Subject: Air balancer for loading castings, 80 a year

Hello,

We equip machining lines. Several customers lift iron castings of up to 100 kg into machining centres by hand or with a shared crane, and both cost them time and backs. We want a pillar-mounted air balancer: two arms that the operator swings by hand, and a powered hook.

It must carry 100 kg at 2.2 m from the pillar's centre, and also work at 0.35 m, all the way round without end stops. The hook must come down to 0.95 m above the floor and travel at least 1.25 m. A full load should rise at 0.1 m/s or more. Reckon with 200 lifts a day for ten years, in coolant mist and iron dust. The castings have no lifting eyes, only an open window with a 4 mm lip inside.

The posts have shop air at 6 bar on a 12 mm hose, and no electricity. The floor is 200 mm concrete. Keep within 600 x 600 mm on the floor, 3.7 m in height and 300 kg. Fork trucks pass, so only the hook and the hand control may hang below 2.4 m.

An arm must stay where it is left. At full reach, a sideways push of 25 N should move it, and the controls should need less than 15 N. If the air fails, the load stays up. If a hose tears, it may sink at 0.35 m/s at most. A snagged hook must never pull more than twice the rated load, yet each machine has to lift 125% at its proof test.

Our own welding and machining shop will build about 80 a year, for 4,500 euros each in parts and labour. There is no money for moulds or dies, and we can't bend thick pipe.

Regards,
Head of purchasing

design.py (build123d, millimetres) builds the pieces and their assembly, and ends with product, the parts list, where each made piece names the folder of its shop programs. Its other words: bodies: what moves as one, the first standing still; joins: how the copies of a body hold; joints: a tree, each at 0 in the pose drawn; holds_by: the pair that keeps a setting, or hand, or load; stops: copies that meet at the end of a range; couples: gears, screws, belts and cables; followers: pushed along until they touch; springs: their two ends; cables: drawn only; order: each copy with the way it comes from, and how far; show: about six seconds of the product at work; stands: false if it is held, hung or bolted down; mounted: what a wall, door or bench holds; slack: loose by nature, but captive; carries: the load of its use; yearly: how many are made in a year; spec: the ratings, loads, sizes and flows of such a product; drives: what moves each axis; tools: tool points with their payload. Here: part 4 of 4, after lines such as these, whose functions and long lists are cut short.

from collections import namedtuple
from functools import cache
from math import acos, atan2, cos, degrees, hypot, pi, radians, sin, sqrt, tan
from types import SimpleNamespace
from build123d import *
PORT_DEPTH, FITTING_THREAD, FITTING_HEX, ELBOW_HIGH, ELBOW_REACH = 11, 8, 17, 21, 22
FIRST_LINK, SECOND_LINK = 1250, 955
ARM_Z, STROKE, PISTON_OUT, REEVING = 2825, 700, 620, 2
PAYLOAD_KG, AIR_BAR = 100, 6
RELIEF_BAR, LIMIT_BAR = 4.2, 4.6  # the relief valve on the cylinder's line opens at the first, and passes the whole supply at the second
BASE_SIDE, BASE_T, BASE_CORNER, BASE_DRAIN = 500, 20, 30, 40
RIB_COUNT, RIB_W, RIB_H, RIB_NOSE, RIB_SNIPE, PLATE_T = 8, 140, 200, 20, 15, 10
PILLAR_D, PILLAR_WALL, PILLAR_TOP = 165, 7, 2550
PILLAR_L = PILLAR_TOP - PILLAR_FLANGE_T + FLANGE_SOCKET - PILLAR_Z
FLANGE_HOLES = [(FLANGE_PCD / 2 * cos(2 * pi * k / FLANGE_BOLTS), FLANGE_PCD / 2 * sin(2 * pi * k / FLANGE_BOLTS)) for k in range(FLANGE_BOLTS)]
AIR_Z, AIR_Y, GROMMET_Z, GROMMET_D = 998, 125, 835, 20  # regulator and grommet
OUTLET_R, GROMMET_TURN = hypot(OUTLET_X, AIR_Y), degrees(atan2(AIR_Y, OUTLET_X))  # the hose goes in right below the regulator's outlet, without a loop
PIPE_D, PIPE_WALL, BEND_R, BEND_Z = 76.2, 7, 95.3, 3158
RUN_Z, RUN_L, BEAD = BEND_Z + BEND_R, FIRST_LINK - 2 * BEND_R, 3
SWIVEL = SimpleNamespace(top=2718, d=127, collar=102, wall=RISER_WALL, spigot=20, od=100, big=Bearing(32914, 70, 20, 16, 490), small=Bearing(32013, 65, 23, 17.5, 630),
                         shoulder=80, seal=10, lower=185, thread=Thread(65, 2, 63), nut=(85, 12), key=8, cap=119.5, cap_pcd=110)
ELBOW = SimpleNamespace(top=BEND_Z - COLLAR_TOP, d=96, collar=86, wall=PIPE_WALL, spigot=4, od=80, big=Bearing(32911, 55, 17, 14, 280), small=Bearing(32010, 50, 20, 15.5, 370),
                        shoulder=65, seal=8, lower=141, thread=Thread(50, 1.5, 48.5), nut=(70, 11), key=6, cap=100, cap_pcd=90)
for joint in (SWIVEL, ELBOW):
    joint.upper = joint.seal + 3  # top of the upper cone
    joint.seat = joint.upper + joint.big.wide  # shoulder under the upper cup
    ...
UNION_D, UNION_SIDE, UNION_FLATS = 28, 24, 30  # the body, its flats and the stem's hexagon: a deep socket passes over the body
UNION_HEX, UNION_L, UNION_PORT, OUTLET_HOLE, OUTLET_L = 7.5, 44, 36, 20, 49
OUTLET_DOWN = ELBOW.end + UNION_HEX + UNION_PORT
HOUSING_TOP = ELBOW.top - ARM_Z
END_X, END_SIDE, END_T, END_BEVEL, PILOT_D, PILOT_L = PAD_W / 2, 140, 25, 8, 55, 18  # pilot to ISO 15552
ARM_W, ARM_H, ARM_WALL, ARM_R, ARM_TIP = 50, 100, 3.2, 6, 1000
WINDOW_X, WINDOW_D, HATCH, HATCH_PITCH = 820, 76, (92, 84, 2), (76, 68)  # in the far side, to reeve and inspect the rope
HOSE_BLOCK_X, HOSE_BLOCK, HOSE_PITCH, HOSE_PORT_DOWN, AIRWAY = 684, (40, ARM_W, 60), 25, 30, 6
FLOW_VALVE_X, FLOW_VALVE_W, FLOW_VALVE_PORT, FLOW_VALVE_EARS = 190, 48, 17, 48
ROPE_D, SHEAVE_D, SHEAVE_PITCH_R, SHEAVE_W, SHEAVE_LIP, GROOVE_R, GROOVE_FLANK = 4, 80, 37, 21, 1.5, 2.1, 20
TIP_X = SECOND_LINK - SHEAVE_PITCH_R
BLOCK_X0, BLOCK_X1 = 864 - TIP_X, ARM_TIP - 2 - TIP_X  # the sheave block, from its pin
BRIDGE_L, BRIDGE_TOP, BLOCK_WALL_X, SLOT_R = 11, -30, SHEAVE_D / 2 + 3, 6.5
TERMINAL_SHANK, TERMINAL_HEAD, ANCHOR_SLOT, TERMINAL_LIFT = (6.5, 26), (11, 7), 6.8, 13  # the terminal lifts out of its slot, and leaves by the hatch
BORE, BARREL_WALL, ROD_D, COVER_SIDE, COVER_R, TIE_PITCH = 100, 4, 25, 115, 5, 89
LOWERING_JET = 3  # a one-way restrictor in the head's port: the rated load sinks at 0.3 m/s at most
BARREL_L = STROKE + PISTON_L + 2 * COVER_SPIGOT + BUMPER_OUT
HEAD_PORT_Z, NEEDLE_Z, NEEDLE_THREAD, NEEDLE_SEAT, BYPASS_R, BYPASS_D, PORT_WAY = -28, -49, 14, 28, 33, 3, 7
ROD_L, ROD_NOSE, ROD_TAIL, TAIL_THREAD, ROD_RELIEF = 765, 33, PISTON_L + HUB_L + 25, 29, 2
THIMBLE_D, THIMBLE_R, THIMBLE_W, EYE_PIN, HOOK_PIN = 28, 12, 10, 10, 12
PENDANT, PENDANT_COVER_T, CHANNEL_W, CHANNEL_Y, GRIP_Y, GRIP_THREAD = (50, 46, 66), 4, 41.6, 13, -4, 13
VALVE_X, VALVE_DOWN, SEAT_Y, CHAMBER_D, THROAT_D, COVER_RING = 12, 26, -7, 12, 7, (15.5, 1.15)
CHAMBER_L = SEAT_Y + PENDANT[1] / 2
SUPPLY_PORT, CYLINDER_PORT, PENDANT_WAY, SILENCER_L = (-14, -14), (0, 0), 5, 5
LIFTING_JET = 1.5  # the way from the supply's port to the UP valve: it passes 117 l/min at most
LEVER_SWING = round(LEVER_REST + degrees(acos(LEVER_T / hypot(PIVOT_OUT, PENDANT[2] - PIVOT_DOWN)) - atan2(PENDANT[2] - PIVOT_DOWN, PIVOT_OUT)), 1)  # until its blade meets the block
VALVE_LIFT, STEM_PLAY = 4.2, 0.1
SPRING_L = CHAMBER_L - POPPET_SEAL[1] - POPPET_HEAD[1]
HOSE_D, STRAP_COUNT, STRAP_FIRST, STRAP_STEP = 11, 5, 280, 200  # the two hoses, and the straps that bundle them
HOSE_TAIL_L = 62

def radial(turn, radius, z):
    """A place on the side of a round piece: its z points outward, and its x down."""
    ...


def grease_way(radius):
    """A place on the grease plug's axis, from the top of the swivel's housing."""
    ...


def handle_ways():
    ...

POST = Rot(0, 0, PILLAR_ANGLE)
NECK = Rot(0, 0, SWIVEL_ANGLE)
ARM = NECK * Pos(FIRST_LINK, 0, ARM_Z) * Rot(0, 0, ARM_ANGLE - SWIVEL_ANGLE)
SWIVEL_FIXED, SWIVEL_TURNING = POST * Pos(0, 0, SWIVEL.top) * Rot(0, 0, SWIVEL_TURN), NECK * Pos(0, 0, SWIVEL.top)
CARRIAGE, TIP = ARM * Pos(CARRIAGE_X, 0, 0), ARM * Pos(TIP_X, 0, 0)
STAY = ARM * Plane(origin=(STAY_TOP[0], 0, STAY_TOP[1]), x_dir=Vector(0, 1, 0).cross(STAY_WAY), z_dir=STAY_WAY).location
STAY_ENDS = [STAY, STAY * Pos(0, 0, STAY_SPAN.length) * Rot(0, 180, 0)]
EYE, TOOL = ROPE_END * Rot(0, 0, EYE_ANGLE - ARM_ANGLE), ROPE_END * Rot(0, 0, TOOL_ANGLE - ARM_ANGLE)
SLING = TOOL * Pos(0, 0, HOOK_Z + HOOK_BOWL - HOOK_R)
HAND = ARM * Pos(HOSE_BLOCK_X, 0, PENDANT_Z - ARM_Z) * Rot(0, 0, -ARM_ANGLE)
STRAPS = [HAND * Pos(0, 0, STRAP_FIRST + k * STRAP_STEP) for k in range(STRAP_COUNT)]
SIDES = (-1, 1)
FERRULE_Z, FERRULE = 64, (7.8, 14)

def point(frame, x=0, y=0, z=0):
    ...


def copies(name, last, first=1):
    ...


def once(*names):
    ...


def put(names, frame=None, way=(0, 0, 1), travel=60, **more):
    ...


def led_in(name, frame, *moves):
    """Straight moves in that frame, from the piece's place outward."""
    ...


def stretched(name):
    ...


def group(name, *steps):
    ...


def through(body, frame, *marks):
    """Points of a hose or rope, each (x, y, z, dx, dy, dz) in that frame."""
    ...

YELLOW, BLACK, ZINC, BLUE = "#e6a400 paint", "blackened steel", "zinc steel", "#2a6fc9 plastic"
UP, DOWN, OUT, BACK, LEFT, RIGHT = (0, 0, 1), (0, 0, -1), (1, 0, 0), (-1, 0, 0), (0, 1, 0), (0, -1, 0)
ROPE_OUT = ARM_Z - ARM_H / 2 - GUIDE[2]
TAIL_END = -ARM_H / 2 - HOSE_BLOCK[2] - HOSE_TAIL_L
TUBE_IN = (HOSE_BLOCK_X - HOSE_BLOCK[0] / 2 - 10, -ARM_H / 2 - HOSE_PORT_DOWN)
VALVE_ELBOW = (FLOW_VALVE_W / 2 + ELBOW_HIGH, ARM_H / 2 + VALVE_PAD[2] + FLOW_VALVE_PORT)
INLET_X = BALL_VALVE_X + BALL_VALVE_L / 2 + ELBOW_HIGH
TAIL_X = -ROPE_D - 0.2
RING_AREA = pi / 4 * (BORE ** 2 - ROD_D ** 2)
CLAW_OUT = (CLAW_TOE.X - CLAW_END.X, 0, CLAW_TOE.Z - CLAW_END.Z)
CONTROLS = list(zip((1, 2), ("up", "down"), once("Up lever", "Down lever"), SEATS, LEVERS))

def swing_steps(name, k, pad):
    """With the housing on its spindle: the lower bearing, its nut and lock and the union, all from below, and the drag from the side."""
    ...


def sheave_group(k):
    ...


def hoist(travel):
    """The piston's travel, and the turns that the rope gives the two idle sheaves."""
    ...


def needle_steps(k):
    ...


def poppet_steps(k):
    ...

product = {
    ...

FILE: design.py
    "stops": [{"joint": "piston", "at": PISTON_OUT, "between": once("Piston", "Bumper")}, {"joint": "piston", "at": PISTON_OUT - STROKE, "between": once("Piston", "Cylinder head")},
              *[{"joint": name, "at": at, "between": [blade, "Pendant block-1"]} for _, name, blade, *_ in CONTROLS for at in (0, LEVER_SWING)],
              *[{"joint": f"{name} valve", "at": at, "between": pair} for k, name, *_ in CONTROLS
                for at, pair in ((0, [f"Seat O-ring-{k}", "Pendant block-1"]), (VALVE_LIFT, [f"Poppet-{k}", "Pendant cover-1"]))]],
    "followers": [{"joint": f"{name} valve", "between": [f"Poppet-{k}", blade], "toward": -1} for k, name, blade, *_ in CONTROLS],
    "couples": [{"follows": "lift", "drive": "piston", "ratio": -REEVING, "cable": True}],
    # The relief valve sets what the rod side gives; the rope has half of it, so the hook lifts 1.6 times its rating at most.
    "drives": [{"joint": "piston", "by": once("Barrel", "Piston"), "rated": round(RING_AREA * RELIEF_BAR / 10, -1), "peak": round(RING_AREA * LIMIT_BAR / 10, -1), "speed": 150}],
    "tools": [{"on": "Hook-1", "at": point(SLING), "payload_kg": PAYLOAD_KG}],
    "springs": [{"copy": f"Poppet spring-{k}", "from": ["pendant", point(seat, z=-CHAMBER_L)], "to": [f"{name} poppet", point(seat, z=SPRING_L - CHAMBER_L)]} for k, name, _, seat, _ in CONTROLS],
    # The only supply is shop air, 6 bar, 117 l/min of free air at most while it lifts; there is no electric part.
    # Inlet hose > shut-off valve > filter regulator > pillar hose > swivel union > gooseneck hose > elbow union > flow valve > hose block > pendant hose > non-return valve > lifting jet > UP poppet.
    # UP passes that air through its speed needle, the second hose, the hose block with the relief valve, and the lowering valve to the cylinder head.
    # DOWN lets it back out through its own speed needle and the silencer. With both levers let go, trapped air holds the load, also if the supply fails.
    # Both ways are metered on the rod side; the idle side stays within 0.03 bar of the open air. With the speed needles wide open, the hook rises at 0.38 m/s empty, 0.29 with this casting and 0.14 with 100 kg.
    # If the cylinder's hose tears, the lowering valve's jet lets the rated load down at 0.3 m/s at most, which is faster than through the set needle.
    # To isolate: set the load down, hold DOWN until the rope is slack, and close the shut-off valve, which vents the whole supply as far as the pendant.
    "cables": [
        {"d": ROPE_D, "finish": "steel", "through": [  # 7 x 19 wire rope, 10 kN
            *through("arm", TIP, *[(BLOCK_X0 + BRIDGE_L + x, 0, -SHEAVE_PITCH_R, *BACK) for x in (TERMINAL_HEAD[1] - 1, -TERMINAL_SHANK[1])]),
            *through("piston", CARRIAGE, (0, 0, -SHEAVE_PITCH_R, *BACK), (-SHEAVE_PITCH_R, 0, 0, *UP), (0, 0, SHEAVE_PITCH_R, *OUT)),
            *through("arm", TIP, (0, 0, SHEAVE_PITCH_R, *OUT), (SHEAVE_PITCH_R, 0, 0, *DOWN), (SHEAVE_PITCH_R, 0, ROPE_OUT - ARM_Z, *DOWN)),
            *through("rope end", EYE, (0, 0, FERRULE_Z + 10, *DOWN), (0, 0, FERRULE_Z - 10, *DOWN), (THIMBLE_R, 0, 0, *DOWN), (0, 0, -THIMBLE_R, *BACK), (-THIMBLE_R, 0, 0, *UP),
                     (TAIL_X, 0, FERRULE_Z - 10, *UP), (TAIL_X, 0, FERRULE_Z + 10, *UP))]},
        {"d": 12, "finish": BLUE, "through": through("frame", POST, (INLET_X, AIR_Y, AIR_Z - ELBOW_REACH + 8, *DOWN), (INLET_X, AIR_Y, 300, *DOWN), (BASE_SIDE / 2 + 160, AIR_Y, 7, *OUT))},
        {"d": 10, "finish": BLUE, "through": through(
            "frame", POST * Rot(0, 0, GROMMET_TURN), (OUTLET_R, 0, AIR_Z - ELBOW_REACH + 8, *DOWN), (OUTLET_R, 0, GROMMET_Z + 45, *DOWN), (PILLAR_D / 2 + 6, 0, GROMMET_Z, *BACK),
            (PILLAR_D / 2 - 20, 0, GROMMET_Z, *BACK), (0, 0, GROMMET_Z + 90, *UP), (0, 0, SWIVEL.top - SWIVEL.end - UNION_HEX - UNION_L + 6, *UP))},
        {"d": 10, "finish": BLUE, "through": through(
            "gooseneck", NECK, (0, 0, SWIVEL.top - SWIVEL.end + 4, *UP), (0, 0, BEND_Z, *UP), (BEND_R, 0, RUN_Z, *OUT), (FIRST_LINK - BEND_R, 0, RUN_Z, *OUT), (FIRST_LINK, 0, BEND_Z, *DOWN),
            (FIRST_LINK, 0, ELBOW.top - ELBOW.end + 4, *DOWN))},
        {"d": 8, "finish": BLUE, "through": through("arm", ARM, (UNION_SIDE / 2 + OUTLET_L - 8, 0, HOUSING_TOP - OUTLET_DOWN, *OUT), (FLOW_VALVE_X - ELBOW_REACH + 8, -VALVE_ELBOW[0], VALVE_ELBOW[1], *OUT))},
        {"d": 8, "finish": BLUE, "through": through(
            "arm", ARM, (FLOW_VALVE_X, VALVE_ELBOW[0], VALVE_ELBOW[1] - ELBOW_REACH + 8, *DOWN), (FLOW_VALVE_X + 12, 38, -50, 0.5, -0.1, -1), (340, 12, -110, 1, -0.08, 0), (500, 0, -104, 1, -0.08, 0.1),
            (TUBE_IN[0], -HOSE_PITCH / 2, TUBE_IN[1], *OUT))},
        {"d": 8, "finish": BLUE, "through": through(
            "arm", ARM, (END_X + HEAD_PORT_Z + ELBOW_REACH - 8, 0, -COVER_SIDE / 2 - ELBOW_HIGH, *OUT), (340, -6, -104, *OUT), (500, 0, -94, 1, 0.08, 0.1), (TUBE_IN[0], HOSE_PITCH / 2, TUBE_IN[1], *OUT))},
        *[{"d": HOSE_D, "finish": "#14323c rubber", "through": [*through("arm", ARM, (HOSE_BLOCK_X, s * HOSE_PITCH / 2, TAIL_END + 10, *DOWN)),
                                                                *[mark for at in STRAPS[::-1] for z in (10, -10) for mark in through("pendant", at, (0, s * HOSE_D / 2, z, *DOWN))],
                                                                *through("pendant", HAND, (*port, HOSE_TAIL_L - 10, *DOWN))]} for s, port in zip(SIDES, (SUPPLY_PORT, CYLINDER_PORT))],
    ],
    "order": [
        put(copies("Anchor stud", 8)), put(copies("Anchor nut", 8), POST, UP, 80), put(copies("Anchor washer", 8), POST),
        group("pillar", put("Base plate-1"), put("Pillar-1", POST), put(copies("Base rib", RIB_COUNT), POST, UP, PILLAR_L), put("Pillar flange-1", POST), put("Regulator plate-1", POST, LEFT)),
        put("@pillar", POST), put(copies("Anchor washer", 16, 9), POST), put(copies("Anchor nut", 16, 9), POST),
        put("Grommet-1", POST * radial(GROMMET_TURN, 0, 0)), put("Filter regulator-1", POST, LEFT), put(copies("Regulator screw", 2), POST, LEFT), put("Outlet elbow-1", POST, BACK),
        put("Long nipple-1", POST, OUT), put(once("Shut-off valve", "Shut-off lever"), POST, OUT), put("Inlet elbow-1", POST, OUT),

        group("swivel housing", put("Swivel flange-1"), put("Swivel housing-1", POST, UP, 120), put(once("Swivel upper cup", "Swivel upper cone"), POST), put("Swivel seal-1", POST),
              put("Grease nipple-1", SWIVEL_FIXED, OUT), put("Grease plug-1", SWIVEL_FIXED * grease_way(0))),
        group("elbow housing", put("Elbow housing-1"), put("Housing pad-1", ARM, RIGHT), put("Housing pad-2", ARM, LEFT), put("Upper lug-1", ARM, OUT),
              put(once("Elbow upper cup", "Elbow upper cone"), ARM), put("Elbow seal-1", ARM), put("Grease nipple-2", ARM, OUT)),
        # The gooseneck's hose is drawn in on a wire, through the spindles' funnels. It is plugged into each union outside the spindle, and its slack pushed back.
        group("gooseneck", put("Swivel spindle-1"), put("Riser-1", NECK), put("Pipe elbow-1", NECK), put("Top run-1", NECK, OUT), put("Pipe elbow-2", NECK, OUT), put("Gusset-1", NECK, LEFT),
              put("Elbow spindle-1", NECK, DOWN), put("Foot rib-1", NECK, LEFT), put("Foot rib-2", NECK, BACK), put("Foot rib-3", NECK, RIGHT), put("Elbow rib-1", NECK, LEFT), put("Elbow rib-2", NECK, RIGHT),
              put("@swivel housing", NECK, DOWN, 260), *swing_steps("Swivel", 1, "Swivel drag pad-1"), put("Swivel cap-1", NECK, DOWN), put(copies("Cap screw", 4), NECK, DOWN),
              put("@elbow housing", NECK, DOWN, 220), *swing_steps("Elbow", 2, "Drag pad-1"), put("Union outlet-1", ARM, OUT), put("Outlet bush-1", ARM, OUT),
              put("Elbow cap-1", NECK, DOWN), put(copies("Cap screw", 8, 5), NECK, DOWN)),
        put("@gooseneck", POST, UP, 140), put("Blanking plug-1", POST, LEFT),
        *[put(f"{name}-{k}", path=[[0, 0, 50], point(POST, 2 * x, 2 * y)]) for name in ("Flange washer", "Flange bolt") for k, (x, y) in enumerate(FLANGE_HOLES, 1)],

        sheave_group(1), sheave_group(2),
        group("carriage", put("Carriage-1"), put("@sheave 1", ARM, OUT, 90), put("Sheave pin-1", ARM, RIGHT), put([*copies("Roller axle", 2), *copies("Rope keeper", 3, 2)], ARM, RIGHT),
              put(copies("Roller", 2), ARM, RIGHT, 30), put(copies("Roller", 4, 3), ARM, LEFT, 30)),
        group("sheave block", put("Sheave block-1"), put("@sheave 2", ARM, UP, 110), put("Sheave pin-2", ARM, RIGHT), put("Rope keeper-1", ARM, RIGHT)),
        # The greased O-ring goes over the rod's thread on a fitting sleeve, up to the shoulder, and enters the piston's lead-in with the rod
        group("piston rod", put("Piston rod-1"), put("Piston O-ring-1", ARM, BACK, 100)),
        group("piston", put("Piston-1"), stretched("Piston seal-1"), stretched("Wear band-1"), put("@piston rod", ARM, OUT, 100),
              put("Piston washer-1", ARM, BACK), put("Piston nut-1", ARM, BACK)),
        group("rear cap", put("Rear cap-1"), stretched("Rear cushion seal-1"), put("Bumper-1", ARM, OUT), stretched("Barrel O-ring-2"), put("Breather-1", ARM, DOWN),
              put("Cushion needle-2", ARM, LEFT), put("Needle nut-2", ARM, LEFT)),
        group("lift unit", put("Cylinder head-1"), put("Rod bush-1", ARM, BACK, 90), put("Rod seal-1", ARM, OUT), put("Snap ring-1", ARM, OUT), stretched("Cushion seal-1"), stretched("Barrel O-ring-1"),
              put("Cushion needle-1", ARM, RIGHT), put("Needle nut-1", ARM, RIGHT), put("@piston", ARM, BACK, ROD_L), put("Barrel-1", ARM, BACK, BARREL_L), put(copies("Tie rod", 4), ARM, BACK),
              put("@rear cap", ARM, BACK), put(copies("Tie nut", 4), ARM, BACK), put("Rod nut-1", ARM, OUT), put("@carriage", ARM, OUT)),
        group("flow valve", put("Flow valve-1"), put("Tube elbow-1", ARM, RIGHT), put("Brass elbow-1", ARM, LEFT)),
        group("arm", put("End plate-1"), put("Arm tube-1", ARM, OUT), put(copies("Cheek", 2), ARM, BACK), put("Stay pad-1", ARM), put("Stay lug-1", ARM), put("Hose block-1", ARM, DOWN), put("Valve pad-1", ARM),
              put("@lift unit", ARM, BACK, 900), put(copies("Cylinder screw", 4), ARM, OUT), put("Lowering valve-1", ARM, DOWN),
              put("@sheave block", ARM, OUT, 160), put(copies("Tip screw", 3), ARM, RIGHT), put("Bridge washer-1", ARM, DOWN), put("Bridge screw-1", ARM, DOWN),
              # The rope is fitted, and changed, through the hatch: a wire draws its plain end round both sheaves, and its terminal drops into the bridge; the rope itself is not in this list
              led_in("Rope terminal-1", ARM, (0, 0, TERMINAL_LIFT), (WINDOW_X - TIP_X - BLOCK_X0, 0, 0), (0, ARM_W, 0)), put("Terminal screw-1", ARM, RIGHT),
              put("Hatch-1", ARM, LEFT), put(copies("Hatch screw", 4), ARM, LEFT),
              put("Rope guide-1", ARM, DOWN), put(copies("Guide screw", 4), ARM, DOWN), put("@flow valve", ARM), put(copies("Valve screw", 2), ARM, UP, 100),
              put(copies("Tube fitting", 2), ARM, BACK), put(copies("Hose tail", 2), ARM, DOWN), put("Relief valve-1", ARM, OUT)),
        put("@arm", ARM, DOWN, 160), put(copies("Cheek screw", 4), ARM, RIGHT), put(copies("Cheek screw", 8, 5), ARM, LEFT),

        group("stay", put("Stay rod-1"), put("Upper stay nut-1", STAY, DOWN), put("Upper clevis-1", STAY, DOWN), put("Lower stay nut-1", STAY), put("Lower clevis-1", STAY)),
        put("@stay", STAY, (-1, 0, 0), 40), put(copies("Stay pin", 2), ARM, RIGHT), put("Stay clip-1", STAY_ENDS[0], BACK, 30), put("Stay clip-2", STAY_ENDS[1], BACK, 30),

        group("tool", put("Swivel eye-1"), put("Tool cap-1", TOOL, DOWN), put(once("Thrust housing ring", "Thrust shaft ring"), TOOL, DOWN), put("Eye nut-1", TOOL, DOWN), put("Nut pin-1", EYE, RIGHT),
              put("Tool body-1", TOOL, DOWN), put(copies("Tool screw", 4), TOOL, UP, 30), *[put(f"Handle-{k}", TOOL, way) for k, way in zip((1, 2), handle_ways())],
              put("Hook-1", TOOL, DOWN), put("Hook pin-1", TOOL, OUT), put("Hook clip-1", TOOL, UP, 20), put("Thimble-1", TOOL), put("Eye pin-1", EYE, RIGHT), put("Eye clip-1", EYE, BACK, 30)),
        put("@tool", TOOL, DOWN), put("Rope ferrule-1", EYE),  # pressed on once the rope is reeved
        # In use the claws are threaded through the sling's eyes, the sling is hung in the hook, and the claws are hooked into the casting last
        put("Casting-1", TOOL, DOWN), *[put(f"Claw-{k}", TOOL * Rot(0, 0, turn), CLAW_OUT) for k, turn in ((1, 0), (2, 180))], put(["Master link-1", *copies("Sling", 2)], in_place="threaded"),
        group("pendant", put("Pendant block-1"), put(copies("Link plug", 2), HAND, DOWN), put("Silencer-1", HAND, OUT), *needle_steps(1), *needle_steps(2),
              *poppet_steps(1), *poppet_steps(2), put("Pendant cover-1", HAND, RIGHT), put(copies("Pendant screw", 3), HAND, RIGHT), put(once("Up lever", "Down lever"), HAND, LEFT),
              put("Lever pin-1", HAND, BACK), put("Lever guard-1", HAND, BACK), put("Lever guard-2", HAND, OUT), put(copies("Guard screw", 2), HAND, BACK), put(copies("Guard screw", 4, 3), HAND, OUT), put("Grip-1", HAND, DOWN), put("Hose tail-3", HAND), put("Check valve-1", HAND)),
        put("@pendant", HAND, DOWN), put(copies("Hose strap", STRAP_COUNT), in_place="tied"),
    ],
    "show": [{"move": {"up": LEVER_SWING}, "seconds": 0.2}, {"move": hoist(560), "seconds": 1.6}, {"move": {"up": 0, "swivel": 70, "elbow": -45, "spin": 90}, "seconds": 1.8},
             {"move": {"down": LEVER_SWING, **hoist(250)}, "seconds": 1}, {"move": {"down": 0, "swivel": 0, "elbow": 0, "spin": 0, **hoist(0)}, "seconds": 1.8}],
    "carries": [{"on": on, "newtons": PAYLOAD_KG * 9.81} for on in (once("Hook"), copies("Claw", 2))],
    "stands": False,
    "mounted": ["Base plate-1", *copies("Anchor stud", 8)],
    "spec": {
        "grams": 205000,
        "work": [{"drive": "piston", "by": "fluid", "out": "lift", "travel": REEVING * STROKE, "newtons": PAYLOAD_KG * 9.81, "rated": 3090}],
        "loads": [{"in": "Barrel-1", "bar": AIR_BAR}, {"on": "Hook-1", "newtons": round(1.6 * PAYLOAD_KG * 9.81), "way": DOWN}],  # a snagged load, until the relief valve blows
        "flows": [{"of": "air", "bar": AIR_BAR, "in": point(HAND, *inlet), "out": point(HAND, *outlet), "open": {name: LEVER_SWING}, "shut": {name: 0}, "bore": bore} for name, inlet, outlet, bore in (
            ("up", (*SUPPLY_PORT, -12), (*CYLINDER_PORT, -12), LIFTING_JET), ("down", (*CYLINDER_PORT, -12), (PENDANT[0] / 2 - 4, SUPPLY_PORT[1], -VALVE_DOWN), LOWERING_JET))],
    },
}
